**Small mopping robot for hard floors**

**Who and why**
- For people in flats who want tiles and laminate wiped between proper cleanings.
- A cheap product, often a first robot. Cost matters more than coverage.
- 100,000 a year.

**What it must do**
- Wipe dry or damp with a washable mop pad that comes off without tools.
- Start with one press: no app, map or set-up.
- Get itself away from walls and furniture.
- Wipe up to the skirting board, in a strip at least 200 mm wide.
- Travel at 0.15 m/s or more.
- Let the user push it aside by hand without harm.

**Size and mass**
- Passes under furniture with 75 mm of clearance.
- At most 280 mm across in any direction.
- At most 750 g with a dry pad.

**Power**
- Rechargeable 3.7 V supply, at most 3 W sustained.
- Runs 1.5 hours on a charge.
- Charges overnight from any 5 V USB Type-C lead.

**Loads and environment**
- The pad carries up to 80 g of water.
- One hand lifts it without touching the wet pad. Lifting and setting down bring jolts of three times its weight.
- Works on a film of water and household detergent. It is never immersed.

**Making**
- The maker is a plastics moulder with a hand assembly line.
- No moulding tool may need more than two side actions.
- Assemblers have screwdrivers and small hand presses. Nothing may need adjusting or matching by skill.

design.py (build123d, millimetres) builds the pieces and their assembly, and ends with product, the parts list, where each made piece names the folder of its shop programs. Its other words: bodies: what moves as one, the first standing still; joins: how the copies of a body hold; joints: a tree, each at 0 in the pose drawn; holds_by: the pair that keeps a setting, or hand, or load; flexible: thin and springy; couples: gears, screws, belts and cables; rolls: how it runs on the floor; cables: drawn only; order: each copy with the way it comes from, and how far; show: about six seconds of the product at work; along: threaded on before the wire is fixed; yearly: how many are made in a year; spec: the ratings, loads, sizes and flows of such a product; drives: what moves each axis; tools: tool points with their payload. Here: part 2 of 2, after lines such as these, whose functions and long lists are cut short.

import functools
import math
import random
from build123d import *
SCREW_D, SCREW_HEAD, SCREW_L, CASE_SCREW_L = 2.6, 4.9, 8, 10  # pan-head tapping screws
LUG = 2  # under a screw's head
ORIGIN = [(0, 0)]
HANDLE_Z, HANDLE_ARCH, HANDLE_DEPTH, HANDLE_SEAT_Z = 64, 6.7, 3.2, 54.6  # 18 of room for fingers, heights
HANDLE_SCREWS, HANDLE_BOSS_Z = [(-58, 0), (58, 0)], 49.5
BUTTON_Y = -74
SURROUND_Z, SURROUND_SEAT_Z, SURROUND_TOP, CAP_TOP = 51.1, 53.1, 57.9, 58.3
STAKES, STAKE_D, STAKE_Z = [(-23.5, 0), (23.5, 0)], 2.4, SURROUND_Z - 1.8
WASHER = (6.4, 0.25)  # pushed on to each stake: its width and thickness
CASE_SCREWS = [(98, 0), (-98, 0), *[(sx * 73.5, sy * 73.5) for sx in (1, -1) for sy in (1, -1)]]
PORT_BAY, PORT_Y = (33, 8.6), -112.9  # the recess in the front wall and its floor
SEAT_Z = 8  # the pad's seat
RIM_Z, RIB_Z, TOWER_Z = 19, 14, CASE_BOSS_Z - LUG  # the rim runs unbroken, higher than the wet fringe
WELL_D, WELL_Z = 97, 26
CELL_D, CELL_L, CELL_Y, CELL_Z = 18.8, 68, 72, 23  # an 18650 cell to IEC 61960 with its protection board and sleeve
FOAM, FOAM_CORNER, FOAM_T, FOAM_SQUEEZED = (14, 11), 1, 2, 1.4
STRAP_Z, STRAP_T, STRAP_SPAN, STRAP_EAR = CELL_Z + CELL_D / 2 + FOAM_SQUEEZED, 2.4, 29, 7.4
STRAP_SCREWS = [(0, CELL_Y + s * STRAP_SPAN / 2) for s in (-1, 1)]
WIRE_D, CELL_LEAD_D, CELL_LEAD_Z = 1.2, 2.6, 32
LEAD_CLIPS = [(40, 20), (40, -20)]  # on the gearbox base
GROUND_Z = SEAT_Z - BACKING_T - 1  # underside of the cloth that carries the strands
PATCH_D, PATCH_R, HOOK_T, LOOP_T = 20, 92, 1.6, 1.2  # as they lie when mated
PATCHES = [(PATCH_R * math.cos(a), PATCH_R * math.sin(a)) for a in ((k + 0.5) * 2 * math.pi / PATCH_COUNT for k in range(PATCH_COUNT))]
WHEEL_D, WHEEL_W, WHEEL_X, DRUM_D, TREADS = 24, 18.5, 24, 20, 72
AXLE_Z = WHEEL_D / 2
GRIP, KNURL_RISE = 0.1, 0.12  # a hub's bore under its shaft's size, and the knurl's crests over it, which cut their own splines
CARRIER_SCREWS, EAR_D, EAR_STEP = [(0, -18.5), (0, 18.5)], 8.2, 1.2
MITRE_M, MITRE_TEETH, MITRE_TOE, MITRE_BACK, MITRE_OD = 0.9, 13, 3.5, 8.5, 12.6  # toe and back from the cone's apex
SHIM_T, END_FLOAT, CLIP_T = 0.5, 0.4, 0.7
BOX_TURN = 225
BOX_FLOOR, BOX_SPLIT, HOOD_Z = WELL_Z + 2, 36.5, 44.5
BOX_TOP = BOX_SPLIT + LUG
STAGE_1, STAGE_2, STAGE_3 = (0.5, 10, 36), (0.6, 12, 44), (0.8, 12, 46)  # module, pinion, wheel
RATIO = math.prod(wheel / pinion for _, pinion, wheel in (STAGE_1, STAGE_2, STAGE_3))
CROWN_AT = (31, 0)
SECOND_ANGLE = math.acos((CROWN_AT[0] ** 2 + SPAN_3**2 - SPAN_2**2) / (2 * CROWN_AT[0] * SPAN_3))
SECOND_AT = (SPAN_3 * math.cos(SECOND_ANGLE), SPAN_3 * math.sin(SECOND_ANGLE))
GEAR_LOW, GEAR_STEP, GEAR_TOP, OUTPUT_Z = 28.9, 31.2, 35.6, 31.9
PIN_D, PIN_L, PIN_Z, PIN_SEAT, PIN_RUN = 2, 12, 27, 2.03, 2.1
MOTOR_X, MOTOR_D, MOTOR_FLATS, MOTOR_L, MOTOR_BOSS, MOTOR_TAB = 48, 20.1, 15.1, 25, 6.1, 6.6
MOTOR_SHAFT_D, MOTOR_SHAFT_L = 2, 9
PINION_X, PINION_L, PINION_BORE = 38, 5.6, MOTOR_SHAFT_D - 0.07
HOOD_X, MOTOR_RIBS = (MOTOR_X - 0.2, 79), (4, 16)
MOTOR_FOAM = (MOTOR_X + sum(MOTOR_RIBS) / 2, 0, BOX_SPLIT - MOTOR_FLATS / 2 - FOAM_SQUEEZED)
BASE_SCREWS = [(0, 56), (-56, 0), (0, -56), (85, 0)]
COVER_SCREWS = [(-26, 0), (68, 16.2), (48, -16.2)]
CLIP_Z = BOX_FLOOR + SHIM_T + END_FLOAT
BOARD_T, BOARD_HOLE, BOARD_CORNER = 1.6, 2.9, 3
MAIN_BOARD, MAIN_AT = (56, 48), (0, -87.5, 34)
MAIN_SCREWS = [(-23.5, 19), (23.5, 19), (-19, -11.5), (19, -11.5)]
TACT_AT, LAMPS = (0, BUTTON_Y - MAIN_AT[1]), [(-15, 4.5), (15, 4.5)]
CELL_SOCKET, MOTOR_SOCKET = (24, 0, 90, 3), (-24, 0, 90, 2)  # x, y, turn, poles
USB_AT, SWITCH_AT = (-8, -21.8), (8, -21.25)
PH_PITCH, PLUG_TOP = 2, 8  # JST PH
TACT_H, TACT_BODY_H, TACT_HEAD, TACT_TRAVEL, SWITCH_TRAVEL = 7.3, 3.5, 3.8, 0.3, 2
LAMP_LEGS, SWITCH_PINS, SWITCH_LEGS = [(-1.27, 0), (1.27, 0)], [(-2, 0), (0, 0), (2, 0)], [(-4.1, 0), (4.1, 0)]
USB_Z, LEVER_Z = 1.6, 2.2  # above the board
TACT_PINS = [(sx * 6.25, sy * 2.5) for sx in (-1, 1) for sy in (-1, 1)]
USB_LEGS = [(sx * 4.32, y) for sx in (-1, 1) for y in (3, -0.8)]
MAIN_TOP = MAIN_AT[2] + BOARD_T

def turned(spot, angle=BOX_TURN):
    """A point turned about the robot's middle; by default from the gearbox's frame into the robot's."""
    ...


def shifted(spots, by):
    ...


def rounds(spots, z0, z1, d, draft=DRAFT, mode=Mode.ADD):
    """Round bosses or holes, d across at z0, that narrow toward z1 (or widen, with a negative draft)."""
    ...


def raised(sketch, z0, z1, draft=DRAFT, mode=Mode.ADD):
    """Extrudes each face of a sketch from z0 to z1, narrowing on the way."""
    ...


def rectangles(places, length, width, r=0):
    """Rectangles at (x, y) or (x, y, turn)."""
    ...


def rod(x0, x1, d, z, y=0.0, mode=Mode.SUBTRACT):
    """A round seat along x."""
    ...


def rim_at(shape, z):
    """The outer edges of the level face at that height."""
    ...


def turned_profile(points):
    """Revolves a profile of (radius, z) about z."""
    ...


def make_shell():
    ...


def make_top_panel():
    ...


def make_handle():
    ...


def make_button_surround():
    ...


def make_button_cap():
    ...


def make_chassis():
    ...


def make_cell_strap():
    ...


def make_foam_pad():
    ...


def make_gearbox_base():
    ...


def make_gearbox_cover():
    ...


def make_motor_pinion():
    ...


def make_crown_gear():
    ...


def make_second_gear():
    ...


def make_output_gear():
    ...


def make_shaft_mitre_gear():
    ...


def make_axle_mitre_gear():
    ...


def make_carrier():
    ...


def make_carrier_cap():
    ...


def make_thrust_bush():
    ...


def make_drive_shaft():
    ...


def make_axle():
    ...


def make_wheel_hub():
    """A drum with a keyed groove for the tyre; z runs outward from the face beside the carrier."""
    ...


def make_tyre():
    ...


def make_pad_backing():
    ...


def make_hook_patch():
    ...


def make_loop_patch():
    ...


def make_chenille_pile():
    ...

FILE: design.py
# ================================================================ board
def socket_pins(socket):
    x, y, turn, poles = socket
    return shifted([turned(((k - (poles - 1) / 2) * PH_PITCH, 0), turn) for k in range(poles)], (x, y))


def make_main_board():
    holes = [(MAIN_SCREWS, BOARD_HOLE), (socket_pins(CELL_SOCKET) + socket_pins(MOTOR_SOCKET), 0.75), (shifted(TACT_PINS, TACT_AT), 1.3),
             ([leg for lamp in LAMPS for leg in shifted(LAMP_LEGS, lamp)], 0.9), (shifted(SWITCH_PINS, SWITCH_AT), 0.9), (shifted(SWITCH_LEGS, SWITCH_AT), 1.5)]
    with BuildPart() as board:
        with BuildSketch():
            RectangleRounded(*MAIN_BOARD, BOARD_CORNER)
            for spots, d in holes:
                with Locations(*spots):
                    Circle(d / 2, mode=Mode.SUBTRACT)
            with Locations(*shifted(USB_LEGS, USB_AT)):
                SlotOverall(1.2, 0.6, rotation=90, mode=Mode.SUBTRACT)
        extrude(amount=BOARD_T)
    return board.part


# ================================================================ bought parts
def boxes(places, length, width, z0, z1, mode=Mode.ADD):
    raised(rectangles(places, length, width), z0, z1, 0, mode)


def tapping_screw(length):
    r, head = SCREW_D / 2, SCREW_HEAD / 2
    with BuildPart() as screw:
        turned_profile([(0, -length), (0.25, -length), (r, 2.08 - length), (r, 0), (head, 0), (head, 1.25), (head - 0.25, 1.8), (1.65, 2.16), (0, 2.16)])
        for turn in (0, 90):
            boxes([(0, 0, turn)], 2.6, 0.6, 1, 2.2, Mode.SUBTRACT)
    return screw.part


def make_screw():
    return tapping_screw(SCREW_L)


def make_case_screw():
    return tapping_screw(CASE_SCREW_L)


def make_gear_pin():
    with BuildPart() as pin:
        rounds(ORIGIN, 0, PIN_L, PIN_D, 0)
        chamfer(pin.edges().filter_by(GeomType.CIRCLE), 0.2)
    return pin.part


def make_shim():
    with BuildPart() as shim:
        rounds(ORIGIN, 0, SHIM_T, 14, 0)
        rounds(ORIGIN, 0, SHIM_T, 8.06, 0, Mode.SUBTRACT)
    return shim.part


def make_stake_washer():
    with BuildPart() as washer:
        rounds(ORIGIN, 0, WASHER[1], WASHER[0], 0)
        rounds(ORIGIN, 0, WASHER[1], STAKE_D - GRIP, 0, Mode.SUBTRACT)
        boxes([(0, 0, turn) for turn in (0, 60, 120)], 4.2, 0.4, 0, WASHER[1], Mode.SUBTRACT)  # slits between its teeth
    return washer.part


def make_e_clip():
    with BuildPart() as clip:
        with BuildSketch():
            Circle(6)
            Circle(3, mode=Mode.SUBTRACT)
            Rectangle(7, 5.2, align=(Align.MIN, Align.CENTER), mode=Mode.SUBTRACT)
        extrude(amount=CLIP_T)
    return clip.part


def motor_section(width):
    with BuildSketch(mode=Mode.PRIVATE) as outline:
        Circle(width / 2)
        Rectangle(width + 1, MOTOR_FLATS + width - MOTOR_D, mode=Mode.INTERSECT)
    return outline.sketch


def make_motor():
    with BuildPart() as motor:
        raised(motor_section(MOTOR_D), 0, 5 - MOTOR_L, 0)
        fillet(rim_at(motor.part, 0), 0.9)
        raised(motor_section(MOTOR_D - 1), 5 - MOTOR_L, -MOTOR_L, 0)  # end cap
        rounds(ORIGIN, -MOTOR_L - 1.5, 1.6, MOTOR_BOSS, 0)
        rounds(ORIGIN, -2.6, 2.6, 2.04, 0, Mode.SUBTRACT)
        boxes([(-MOTOR_TAB, 0), (MOTOR_TAB, 0)], 0.4, 2, -MOTOR_L, -MOTOR_L - 3)
    return motor.part


def make_motor_shaft():
    with BuildPart() as shaft:
        rounds(ORIGIN, -2.5, MOTOR_SHAFT_L, MOTOR_SHAFT_D, 0)
        chamfer(rim_at(shaft.part, MOTOR_SHAFT_L), 0.2)
    return shaft.part


def make_cell():
    """Along x. Tabs, thermistor and protection board lie under the sleeve, and the lead leaves at the board's end."""
    with BuildPart() as cell:
        rod(-CELL_L / 2, CELL_L / 2, CELL_D, 0, mode=Mode.ADD)
        fillet(cell.edges().filter_by(GeomType.CIRCLE), 1)
    return cell.part


def ph_socket(poles):
    length, pins = (poles - 1) * PH_PITCH + 3.9, socket_pins((0, 0, 0, poles))
    with BuildPart() as socket:
        boxes([(0, -0.55)], length, 4.5, 0, 6)
        boxes([(0, -0.55)], length - 1.1, 3.4, 1.6, 6, Mode.SUBTRACT)
        boxes([(0, 1.5)], length - 4.4, 1, 1.6, 6, Mode.SUBTRACT)  # keyway
        boxes(pins, 0.5, 0.5, -3.4, 5)
    return socket.part


def ph_plug(poles):
    length, pins = (poles - 1) * PH_PITCH + 3.9, socket_pins((0, 0, 0, poles))
    with BuildPart() as plug:
        boxes([(0, -0.55)], length - 1.06, 3.4, 1.6, 6.1)  # a friction lock in its socket
        boxes([(0, 1.3)], length - 4.6, 0.8, 2, 6.1)  # key
        boxes([(0, -0.55)], length, 4.5, 6.1, PLUG_TOP)
        boxes(pins, 0.5, 0.5, 1.6, 5.2, Mode.SUBTRACT)
    return plug.part


def make_motor_socket():
    return ph_socket(MOTOR_SOCKET[3])


def make_motor_plug():
    return ph_plug(MOTOR_SOCKET[3])


def make_cell_socket():
    return ph_socket(CELL_SOCKET[3])


def make_cell_plug():
    return ph_plug(CELL_SOCKET[3])


def make_tact_switch():
    with BuildPart() as switch:
        boxes(ORIGIN, 12, 12, 0, 3.1)
        boxes(ORIGIN, 11.7, 11.7, 3.1, TACT_BODY_H)
        rounds(ORIGIN, 2.2, TACT_BODY_H, 7, 0, Mode.SUBTRACT)
        boxes(TACT_PINS, 0.3, 1, -3.5, 1.3)
        boxes([(x * 0.97, y) for x, y in TACT_PINS], 0.6, 1, 1, 1.3)
    return switch.part


def make_tact_plunger():
    with BuildPart() as plunger:
        rounds(ORIGIN, 2.7, 4.3, 6.8, 0)
        boxes(ORIGIN, TACT_HEAD, TACT_HEAD, 4.3, TACT_H)
    return plunger.part


def make_main_switch():
    with BuildPart() as switch:
        boxes(ORIGIN, 8.2, 4.5, 0.2, 4.2)
        boxes([(0, -0.4)], 8.6, 3.7, 0, 4.4)
        boxes([(0, -2.25)], SWITCH_TRAVEL + 2.2, 2, 1.35, 3.05, Mode.SUBTRACT)
        boxes(SWITCH_PINS, 0.6, 0.4, -3.2, 0.8)
        boxes(SWITCH_LEGS, 0.3, 1.1, -3, 1)
    return switch.part


def make_switch_lever():
    with BuildPart() as lever:
        boxes([(-SWITCH_TRAVEL / 2, -3.775)], 2, 4.95, 1.45, 2.95)
    return lever.part


def make_usb_socket():
    """USB Type-C receptacle, mouth 8.34 x 2.56, toward -y."""
    with BuildPart() as socket:
        for size, depth, mode in (((8.94, 3.16), 6.8, Mode.ADD), ((8.34, 2.56), 6.2, Mode.SUBTRACT)):
            with BuildSketch(Plane.XZ.offset(3.4)):
                with Locations((0, 1.58)):
                    SlotOverall(*size)
            extrude(amount=-depth, mode=mode)
        boxes([(0, 0.6)], 6.69, 4.6, 1.23, 1.93)  # tongue
        boxes(USB_LEGS, 0.3, 0.8, -1, 1.58)
    return socket.part


def make_lamp():
    with BuildPart() as lamp:
        rounds(ORIGIN, 0, 1, 3.8, 0)
        rounds(ORIGIN, 1, 5.16, 3, 0)
        fillet(rim_at(lamp.part, 5.16), 1.45)
        boxes(LAMP_LEGS, 0.5, 0.5, -4, 0)
    return lamp.part


# ================================================================ places
def meshed(turn, line, teeth, mate):
    """How a gear stands whose mate stands at turn; line is the direction from the mate to it."""
    return line + 180 - (turn - line) * mate / teeth + 180 / teeth


SECOND_TURN = meshed(0, math.degrees(SECOND_ANGLE), STAGE_3[1], STAGE_3[2])
CROWN_TURN = meshed(SECOND_TURN, math.degrees(math.atan2(-SECOND_AT[1], CROWN_AT[0] - SECOND_AT[0])), STAGE_2[1], STAGE_2[2])
PINION_TURN = CROWN_TURN * STAGE_1[2] / STAGE_1[1] + 180 / STAGE_1[1]

BOX = Rot(0, 0, BOX_TURN)
MOTOR = BOX * Plane((MOTOR_X, 0, BOX_SPLIT), x_dir=(0, 1, 0), z_dir=(-1, 0, 0)).location
PINION = BOX * Pos(PINION_X + PINION_L, 0, BOX_SPLIT) * Rot(PINION_TURN, 0, 0) * Plane((0, 0, 0), x_dir=(0, 0, -1), z_dir=(-1, 0, 0)).location
ON_MAIN = Pos(*MAIN_AT[:2], MAIN_TOP)
UPWARD = Rot(180, 0, 0)


def along_axle(side, x=0.0):
    return Plane((side * x, 0, AXLE_Z), x_dir=(0, 0, 1), z_dir=(side, 0, 0)).location


def seated(socket):
    return ON_MAIN * Pos(*socket[:2]) * Rot(0, 0, socket[2])


if __name__ == "__main__":
    screw, case_screw, hub, tyre, lamp, pin = make_screw(), make_case_screw(), make_wheel_hub(), make_tyre(), make_lamp(), make_gear_pin()
    hook, loop, foam, washer = make_hook_patch(), make_loop_patch(), make_foam_pad(), make_stake_washer()
    assembly = Compound(children=[
        Location() * make_chassis(),  # Chassis-1
        Location() * make_shell(),  # Shell-1
        Location() * make_top_panel(),  # Top panel-1
        Location() * make_handle(),  # Handle-1
        Pos(0, BUTTON_Y) * make_button_surround(),  # Button surround-1
        *[Pos(x, y, SURROUND_Z - WASHER[1]) * washer for x, y in shifted(STAKES, (0, BUTTON_Y))],  # Stake washer
        Pos(0, BUTTON_Y) * make_button_cap(),  # Button cap-1
        Location() * make_chenille_pile(),  # Chenille pile-1
        Location() * make_pad_backing(),  # Pad backing-1
        *[Pos(x, y, SEAT_Z + LOOP_T) * hook for x, y in PATCHES],  # Hook patch
        *[Pos(x, y, SEAT_Z) * loop for x, y in PATCHES],  # Loop patch
        BOX * make_gearbox_base(),  # Gearbox base-1
        BOX * make_gearbox_cover(),  # Gearbox cover-1
        MOTOR * make_motor(),  # Motor-1
        MOTOR * make_motor_shaft(),  # Motor shaft-1
        PINION * make_motor_pinion(),  # Motor pinion-1
        BOX * Pos(*CROWN_AT) * Rot(0, 0, CROWN_TURN) * make_crown_gear(),  # Crown gear-1
        BOX * Pos(*SECOND_AT) * Rot(0, 0, SECOND_TURN) * make_second_gear(),  # Second gear-1
        BOX * make_output_gear(),  # Output gear-1
        *[BOX * Pos(x, y, PIN_Z) * pin for x, y in (SECOND_AT, CROWN_AT)],  # Gear pin
        Location() * make_thrust_bush(),  # Thrust bush-1
        Pos(0, 0, BOX_FLOOR) * make_shim(),  # Shim-1
        BOX * Pos(0, 0, CLIP_Z) * make_e_clip(),  # E-clip-1
        Location() * make_carrier(),  # Carrier-1
        Location() * make_carrier_cap(),  # Carrier cap-1
        Location() * make_drive_shaft(),  # Drive shaft-1
        Pos(0, 0, AXLE_Z) * Rot(0, 0, 180 / MITRE_TEETH) * make_shaft_mitre_gear(),  # Shaft mitre gear-1
        along_axle(1) * make_axle(),  # Axle-1
        along_axle(1) * make_axle_mitre_gear(),  # Axle mitre gear-1
        *[along_axle(side, WHEEL_X) * hub for side in (-1, 1)],  # Wheel hub
        *[along_axle(side, WHEEL_X) * tyre for side in (-1, 1)],  # Tyre
        Pos(0, CELL_Y, CELL_Z) * make_cell(),  # Cell-1
        Pos(0, CELL_Y) * make_cell_strap(),  # Cell strap-1
        BOX * Pos(*MOTOR_FOAM) * foam,  # Foam pad-1
        Pos(0, CELL_Y, STRAP_Z - FOAM_T) * foam,  # Foam pad-2
        Pos(*MAIN_AT) * make_main_board(),  # Main board-1
        ON_MAIN * Pos(*TACT_AT) * make_tact_switch(),  # Tact switch-1
        ON_MAIN * Pos(*TACT_AT) * make_tact_plunger(),  # Tact plunger-1
        *[ON_MAIN * Pos(x, y) * lamp for x, y in LAMPS],  # Lamp
        seated(MOTOR_SOCKET) * make_motor_socket(),  # Motor socket-1
        seated(MOTOR_SOCKET) * make_motor_plug(),  # Motor plug-1
        seated(CELL_SOCKET) * make_cell_socket(),  # Cell socket-1
        seated(CELL_SOCKET) * make_cell_plug(),  # Cell plug-1
        ON_MAIN * Pos(*USB_AT) * make_usb_socket(),  # USB socket-1
        ON_MAIN * Pos(*SWITCH_AT) * make_main_switch(),  # Main switch-1
        ON_MAIN * Pos(SWITCH_AT[0] + SWITCH_TRAVEL, SWITCH_AT[1]) * make_switch_lever(),  # Switch lever-1
        *[Pos(x, y, AXLE_Z - LUG) * UPWARD * screw for x, y in CARRIER_SCREWS],  # Screw
        *[BOX * Pos(x, y, BOX_TOP) * screw for x, y in COVER_SCREWS],  # Screw
        *[BOX * Pos(x, y, BOX_FLOOR) * screw for x, y in BASE_SCREWS],  # Screw
        *[Pos(x, y, STRAP_Z + STRAP_T) * screw for x, y in STRAP_SCREWS],  # Screw
        *[ON_MAIN * Pos(x, y) * screw for x, y in MAIN_SCREWS],  # Screw
        *[Pos(x, y, HANDLE_BOSS_Z - LUG) * UPWARD * screw for x, y in HANDLE_SCREWS],  # Screw
        *[Pos(x, y, TOWER_Z - LUG) * UPWARD * case_screw for x, y in CASE_SCREWS],  # Case screw
    ])


# ================================================================ leads
def lead(colour, d, points):
    """A wire on the body through points, each with its direction."""
    return {"d": d, "finish": f"{colour} plastic", "through": [["body", [round(v, 2) for v in spot], [round(v, 3) for v in Vector(way).normalized()]] for spot, way in points]}


def pole(socket, k):
    return *shifted(socket_pins(socket), MAIN_AT)[k], MAIN_TOP + PLUG_TOP


def motor_lead(colour, k):
    x, y, z = pole(MOTOR_SOCKET, k)
    side, out = (-MOTOR_TAB, MOTOR_TAB)[k], turned((1, 0, 0))
    return lead(colour, WIRE_D, [(turned((MOTOR_X + MOTOR_L + 3, side, BOX_SPLIT)), out), (turned((HOOD_X[1] + 3, side, BOX_SPLIT)), out),
                                 (turned((91 - 2 * k, 9 + 7 * k, 40)), turned((0, 1, 0.2))), ((x - 5, y + 1, z + 5), (1, -0.2, 0)), ((x, y, z), (0, 0, -1))])


def cell_lead():
    """Plus, minus and thermistor in one sleeve, which comes with the cell; its ends in the plug are left out."""
    x, y, z = pole(CELL_SOCKET, 1)
    lane = LEAD_CLIPS[0][0]
    return lead("black", CELL_LEAD_D, [((CELL_L / 2, CELL_Y, CELL_Z + 4), (1, 0, 0)), ((CELL_L / 2 + 11, CELL_Y - 12, CELL_LEAD_Z - 1), (0, -1, 0.2)), ((lane + 1, 40, CELL_LEAD_Z + 1.5), (-0.15, -1, 0)),
                                       *[((*spot, CELL_LEAD_Z), (0, -1, 0)) for spot in LEAD_CLIPS], ((lane + 4, -45, CELL_LEAD_Z + 3), (0.1, -1, 0.3)),
                                       ((x + 6, y + 6, z + 8), (-1, -1, 0)), ((x, y, z), (0, 0, -1))])


# Rails and leads; no wire crosses a moving joint, and none is thinner than 24 AWG (3.5 A).
#   VBUS  5 V, 0.5 A     USB socket J1 - charger U1 (440 mA), both on the board
#   VBAT  3.7 V, 1.2 A   cell - its own protection board, which cuts at 2.5 V, 4.3 V and 2.5 A - cell lead (plus, minus, thermistor) - socket BT1
#   VSW   3.7 V, 1.2 A   VBAT through Q3; the main switch SW2 ties its gate to ground (on) or through 1k to VBAT (off), so damp can't turn it on
#   Motor 0.35 A running, 0.48 A at a wall, 0.94 A stalled (0.65 hot, on a low cell): VSW - fuse F1 - J2 - motor lead - Q4 (5.7 A) - shunt R4, with flyback diode D1
#   The controller U3 reads the shunt and stops the motor after 2 s above 0.55 A; below that it takes 0.55 x 4.2 = 2.3 W at most. F1 guards against a short in the lead.
#   The button SW1 and the lamps D2, D3 stand on the board. U3 also stops the motor at a second press,
#   under 3.0 V and while VBUS is there; the main switch cuts the drive whatever the controller does.
CABLES = [cell_lead(), *[motor_lead(colour, k) for k, colour in enumerate(("yellow", "green"))]]


# ================================================================ product
def made(name, material, finish, **more):
    return {name: {"folder": name.lower().replace(" ", "_"), "material": material, "finish": finish, **more}}


def bought(name, what, material, finish, grams, **more):
    return {name: {"bought": what, "material": material, "finish": finish, "grams": grams, **more}}


def copies(name, first, last):
    return [f"{name}-{k}" for k in range(first, last + 1)]


def put(names, way=None, travel=30, **more):
    return {"put": [names] if isinstance(names, str) else names, **({"from": list(way), "travel": travel} if way else {}), **more}


def hinge(name, on, moves, at, axis):
    return {"name": name, "type": "hinge", "on": on, "moves": moves, "at": list(at), "axis": list(axis)}


UP, DOWN, LEFT, RIGHT = (0, 0, 1), (0, 0, -1), (-1, 0, 0), (1, 0, 0)
MOTOR_NAME = "small brushed DC motor 130, 3.7 V, 11000 rpm, knurled 2 mm shaft"
TACT_NAME = "tactile switch 12 x 12 x 7.3, through-hole, square head, 2.6 N"
SWITCH_NAME = "slide switch SPDT, 8.6 x 4.4, 2 mm travel, lever 4, right angle"
PATCH_NAME = "hook-and-loop coin 20 mm, nylon, adhesive hook and sew-on loop, 2.8 mm when mated"
EFFICIENCY = 0.7
# 0.7 mN m rated and 3.7 stalled through 50.6:1 give 25 and 131 mN m; 8,500 rpm under load give 168 rpm and 0.21 m/s.
# The cloth is bought to a load: 12 high when free, it bears 1.6 to 2.2 N of the wet robot's 7.1 N at the 5.5 that the rigid wheels leave it.
# At a friction of 0.55 it drags 0.9 to 1.2 N and asks 13 to 17 mN m. That torque, less the swivel's friction, also steers the carrier, so one tyre
# gives 0.54 to 0.77 N of the 1.2 N or more that it grips with (friction 0.5). It slips from 2.9 N on the pad, or under a friction of 0.32.
DRIVE = {"by": ["Motor-1", "Motor shaft-1"], "rated": round(0.0007 * RATIO * EFFICIENCY, 3), "peak": round(0.0037 * RATIO * EFFICIENCY, 3), "speed": 1000, "brake": False}
MAIN_PARTS = ["Lamp-1", "Lamp-2", "Motor socket-1", "Cell socket-1", "USB socket-1"]
PLUGS = [("Motor plug-1", "Motor socket-1"), ("Cell plug-1", "Cell socket-1")]
HOOKS, LOOPS = copies("Hook patch", 1, len(PATCHES)), copies("Loop patch", 1, len(PATCHES))

product = {
    "name": "Rounded-square mopping robot",
    "yearly": 100000,
    "pieces": {
        **made("Chassis", "ABS", "black plastic"),
        **made("Shell", "ABS", "white plastic"),
        **made("Top panel", "ABS", "white plastic"),
        **made("Handle", "ABS", "black plastic"),
        **made("Button surround", "PC", "#b5101f plastic"),
        **made("Button cap", "ABS", "chrome"),
        **made("Pad backing", "fabric", "#3f78d2 fabric"),
        **made("Gearbox base", "ABS", "black plastic"),
        **made("Gearbox cover", "acetal (POM)", "black plastic"),
        **made("Motor pinion", "acetal (POM)", "white plastic"),
        **made("Crown gear", "PA6", "#e8e0c8 plastic"),
        **made("Second gear", "acetal (POM)", "white plastic"),
        **made("Output gear", "PA6", "#e8e0c8 plastic"),
        **made("Shaft mitre gear", "acetal (POM)", "white plastic"),
        **made("Axle mitre gear", "PA6", "#e8e0c8 plastic"),
        **made("Thrust bush", "acetal (POM)", "white plastic"),
        **made("Carrier", "PBT-GF30", "#66666a plastic"),
        **made("Carrier cap", "PBT-GF30", "#66666a plastic"),
        **made("Drive shaft", "stainless steel 304", "stainless steel"),
        **made("Axle", "stainless steel 304", "stainless steel"),
        **made("Wheel hub", "acetal (POM)", "#66666a plastic"),
        **made("Tyre", "TPE", "#747478 rubber"),
        **made("Cell strap", "ABS", "black plastic"),
        **made("Foam pad", "foam", "black foam"),
        **made("Main board", "FR4", "green"),
        **bought("Chenille pile", "chenille microfibre mop cloth, 80% polyester and 20% polyamide, pile 12 mm, bearing 1.6 to 2.2 N a pad at 5.5 mm when damp", "fabric", "#4684de fabric", 48),
        **bought("Hook patch", PATCH_NAME, "fabric", "black fabric", 0.2),
        **bought("Loop patch", PATCH_NAME, "fabric", "white fabric", 0.15),
        **bought("Motor", MOTOR_NAME, "steel", "zinc steel", 16.6),
        **bought("Motor shaft", MOTOR_NAME, "steel", "steel", 0.27),
        **bought("Shim", "shim ring 8 x 14 x 0.5, steel, DIN 988", "steel", "steel", 0.4),
        **bought("Stake washer", "push-on washer for a plain 2.4 mm stud, 6.4 mm across, 0.25 mm spring steel", "steel", "steel", 0.05),
        **bought("Cell", "protected lithium-ion cell 18650, 3.7 V 1500 mAh, sleeved with its protection board (2.5 A), 10k NTC thermistor and three-core lead", "steel", "#9a6fb8 plastic", 45),
        **bought("Tact switch", TACT_NAME, "pa6", "black plastic", 0.85),
        **bought("Tact plunger", TACT_NAME, "pom", "grey plastic", 0.12),
        **bought("Main switch", SWITCH_NAME, "zinc steel", "zinc steel", 0.37),
        **bought("Switch lever", SWITCH_NAME, "pom", "black plastic", 0.04),
        **bought("USB socket", "USB Type-C receptacle, 6 pins, 5 V 3 A", "stainless steel", "bright steel", 0.6),
        **bought("Motor socket", "JST PH board socket B2B-PH-K, 2 poles, 2 A", "pa6", "white plastic", 0.15),
        **bought("Cell socket", "JST PH board socket B3B-PH-K, 3 poles, 2 A", "pa6", "white plastic", 0.2),
        **bought("Motor plug", "JST PH keyed plug PHR-2, 2 poles, 2 A", "pa6", "white plastic", 0.15),
        **bought("Cell plug", "JST PH keyed plug PHR-3, 3 poles, 2 A", "pa6", "white plastic", 0.2),
        "Lamp": {"bought": "LED 3", "finish": "red clear"},
        "Gear pin": {"bought": "ISO2338 2x12"},
        "E-clip": {"bought": "DIN6799 6", "flexible": True},
        "Screw": {"bought": "TAPPING 2.6x8", "material": "stainless steel 304", "finish": "stainless steel"},
        "Case screw": {"bought": "TAPPING 2.6x10", "material": "stainless steel 304", "finish": "stainless steel"},
    },
    # The carrier stands on the floor by its wheels; the body, with the pad, turns on it.
    "bodies": {
        "carrier": ["Carrier-1", "Carrier cap-1", "Screw-1", "Screw-2", "E-clip-1"],
        "body": ["Chassis-1", "Shell-1", "Top panel-1", "Handle-1", "Button surround-1", "Chenille pile-1", "Pad backing-1", *HOOKS, *LOOPS, "Gearbox base-1", "Gearbox cover-1",
                 "Motor-1", "Gear pin-1", "Gear pin-2", "Thrust bush-1", "Shim-1", "Cell-1", "Cell strap-1", "Foam pad-1", "Foam pad-2", "Main board-1", "Tact switch-1", *MAIN_PARTS,
                 "Main switch-1", *[plug for plug, _ in PLUGS], *copies("Stake washer", 1, 2), *copies("Screw", 3, 17), *copies("Case screw", 1, len(CASE_SCREWS))],
        "drive shaft": ["Drive shaft-1", "Output gear-1", "Shaft mitre gear-1"],
        "axle": ["Axle-1", "Axle mitre gear-1", "Wheel hub-1", "Wheel hub-2", "Tyre-1", "Tyre-2"],
        "second gear": ["Second gear-1"],
        "crown gear": ["Crown gear-1"],
        "rotor": ["Motor shaft-1", "Motor pinion-1"],
        "button": ["Button cap-1", "Tact plunger-1"],
        "lever": ["Switch lever-1"],
    },
    "joins": [
        ["Motor pinion-1", "Motor shaft-1", "press"], ["Output gear-1", "Drive shaft-1", "press"], ["Shaft mitre gear-1", "Drive shaft-1", "press"],
        ["Axle mitre gear-1", "Axle-1", "press"], ["Wheel hub-1", "Axle-1", "press"], ["Wheel hub-2", "Axle-1", "press"],
        ["Tyre-1", "Wheel hub-1", "press"], ["Tyre-2", "Wheel hub-2", "press"],  # stretched over the lip into the groove and on to its keys
        ["Foam pad-1", "Gearbox base-1", "glue"], ["Foam pad-2", "Cell strap-1", "glue"],
        ["E-clip-1", "Carrier-1", "snap"], ["Button cap-1", "Tact plunger-1", "rests"],
        *[[washer, "Top panel-1", "press"] for washer in copies("Stake washer", 1, 2)],  # they hold the button surround against its seat
        *[[part, "Main board-1", "solder"] for part in ("Tact switch-1", "Main switch-1", *MAIN_PARTS)],
        *[[plug, socket, "press"] for plug, socket in PLUGS],  # friction locks that pull apart by hand
        ["Chenille pile-1", "Pad backing-1", "sew"],
        *[[patch, "Chassis-1", "glue"] for patch in HOOKS],
        *[[patch, "Pad backing-1", "sew"] for patch in LOOPS],  # each coin's loops catch in its hooks (25 cm2 in all for a wet pad of 1.6 N), and there the pad peels off for washing
    ],
    "joints": [
        # Bump and go is a differential about the shaft: the motor turns the shaft in the body ("drive shaft"), and the wheels turn by the
        # shaft's angle in the carrier's neck ("swivel"). What is left between the two is the carrier's swing under the body, in the thrust bush.
        # That swing is free (6 mN m of friction). While both wheels grip, their one axle keeps the carrier on its course and the two angles
        # run together; when the body is blocked the wheels slip, and the shaft's 20 to 37 mN m swing the carrier until the way is free.
        {**hinge("swivel", "carrier", "drive shaft", (0, 0, WELL_Z), UP), "holds_by": "load"},
        hinge("axle", "carrier", "axle", (0, 0, AXLE_Z), RIGHT),
        hinge("drive shaft", "drive shaft", "body", (0, 0, WELL_Z), DOWN),
        hinge("second gear", "body", "second gear", turned((*SECOND_AT, GEAR_STEP)), UP),
        hinge("crown gear", "body", "crown gear", turned((*CROWN_AT, GEAR_STEP)), UP),
        hinge("rotor", "body", "rotor", turned((MOTOR_X, 0, BOX_SPLIT)), turned(RIGHT)),
        {"name": "button", "type": "slide", "on": "body", "moves": "button", "at": [0, BUTTON_Y, CAP_TOP], "axis": list(DOWN), "range": [0, TACT_TRAVEL]},
        {"name": "main switch", "type": "slide", "on": "body", "moves": "lever", "at": [SWITCH_AT[0], PORT_Y, MAIN_TOP + LEVER_Z], "axis": list(LEFT), "range": [0, SWITCH_TRAVEL]},
    ],
    "couples": [
        {"follows": "axle", "drive": "swivel", "ratio": -1, "between": ["Axle mitre gear-1", "Shaft mitre gear-1"]},
        {"follows": "second gear", "drive": "drive shaft", "ratio": -STAGE_3[2] / STAGE_3[1], "between": ["Second gear-1", "Output gear-1"]},
        {"follows": "crown gear", "drive": "second gear", "ratio": -STAGE_2[2] / STAGE_2[1], "between": ["Crown gear-1", "Second gear-1"]},
        {"follows": "rotor", "drive": "crown gear", "ratio": STAGE_1[2] / STAGE_1[1], "between": ["Motor pinion-1", "Crown gear-1"]},
    ],
    "drives": [{"joint": "drive shaft", **DRIVE}],
    "rolls": {"along": [0, -1, 0], "wheels": [["axle", "Tyre-1"], ["axle", "Tyre-2"]], "driven_by": "axle"},
    "tools": [{"on": "Chenille pile-1", "at": [0, BUTTON_Y, GROUND_Z], "payload_kg": 0.08}],  # the water in a wrung pad, which is spread all over it
    "cables": CABLES,
    "order": [
        {"group": "left wheel", "steps": [put("Wheel hub-1"), put("Tyre-1", LEFT)]},
        {"group": "right wheel", "steps": [put("Wheel hub-2"), put("Tyre-2", RIGHT)]},
        {"group": "wheels", "steps": [put("Axle-1"), put("Axle mitre gear-1", RIGHT, 40), put("@left wheel", LEFT), put("@right wheel", RIGHT)]},
        {"group": "shaft", "steps": [put("Drive shaft-1"), put("Shaft mitre gear-1", DOWN, 10)]},
        {"group": "motor", "steps": [put(["Motor-1", "Motor shaft-1"]), put("Motor pinion-1", turned(LEFT), 10)]},
        {"group": "drive", "steps": [
            put("Gearbox base-1"), put("Thrust bush-1", DOWN, 10), put("Carrier-1", DOWN), put("Shim-1", UP, 20), put("E-clip-1", path=[list(turned((-10.5, 0, 0))), [0, 0, 15]]),
            put(copies("Gear pin", 1, 2), UP, 15), put("Second gear-1", UP, 15),
            # The carrier is still open: an anvil backs the shaft through the mitre gear's floor while the output gear is pressed home.
            put("@shaft", DOWN, 35), put("Output gear-1", UP, 15),
            put("@wheels", DOWN), put("Carrier cap-1", DOWN), put(copies("Screw", 1, 2), DOWN, 20),
            put("Crown gear-1", UP, 15), put("Foam pad-1", UP, 20), put("@motor", UP, 20), put("Gearbox cover-1", UP, 20), put(copies("Screw", 3, 5), UP, 20)]},
        {"group": "main board", "steps": [put("Main board-1"), put(["Tact switch-1", "Tact plunger-1"], UP, 10), put(["Main switch-1", "Switch lever-1"], UP, 10), put(MAIN_PARTS, UP, 10)]},
        {"group": "lid", "steps": [put("Top panel-1"), put("Button surround-1", DOWN, 20), put(copies("Stake washer", 1, 2), DOWN, 20), put("Handle-1", UP, 20), put(copies("Screw", 16, 17), DOWN, 20)]},
        {"group": "strap", "steps": [put("Cell strap-1"), put("Foam pad-2", DOWN, 10)]},
        {"group": "pad", "steps": [put("Chenille pile-1"), put("Pad backing-1", UP, 15), *[put(list(pair), UP, 10) for pair in zip(HOOKS, LOOPS)]]},
        put("Chassis-1"),
        put("@drive", UP, 50), put(copies("Screw", 6, 9), UP),
        put("Cell-1", UP, 40), put("@strap", UP), put(copies("Screw", 10, 11), UP),
        put("Shell-1", UP, 55),
        put("@main board", path=[[0, 12.5, 0], [0, 0, 30]]), put(copies("Screw", 12, 15), UP),  # down through the ledge's notch, then forward into the port's openings
        put("Button cap-1", UP, 20), put("Motor plug-1", UP), put("Cell plug-1", UP),
        put("@lid", UP), put(copies("Case screw", 1, len(CASE_SCREWS)), DOWN, 50),
        put("@pad", DOWN),
    ],
    "show": [
        {"move": {"main switch": SWITCH_TRAVEL}, "seconds": 0.3},
        {"move": {"button": TACT_TRAVEL}, "seconds": 0.3},
        {"move": {"button": 0}, "light": True, "seconds": 0.3},
        {"move": {"drive shaft": -1170, "swivel": -1080}, "seconds": 2, "steady": True},
        {"move": {"drive shaft": -1350}, "seconds": 1, "steady": True},
        {"move": {"drive shaft": -2520, "swivel": -2160}, "seconds": 2, "steady": True},
    ],
    "spec": {"size": [253, 253, HANDLE_Z], "grams": 640, "volts": 3.7, "watts": 3, "run_hours": 1.5},
}
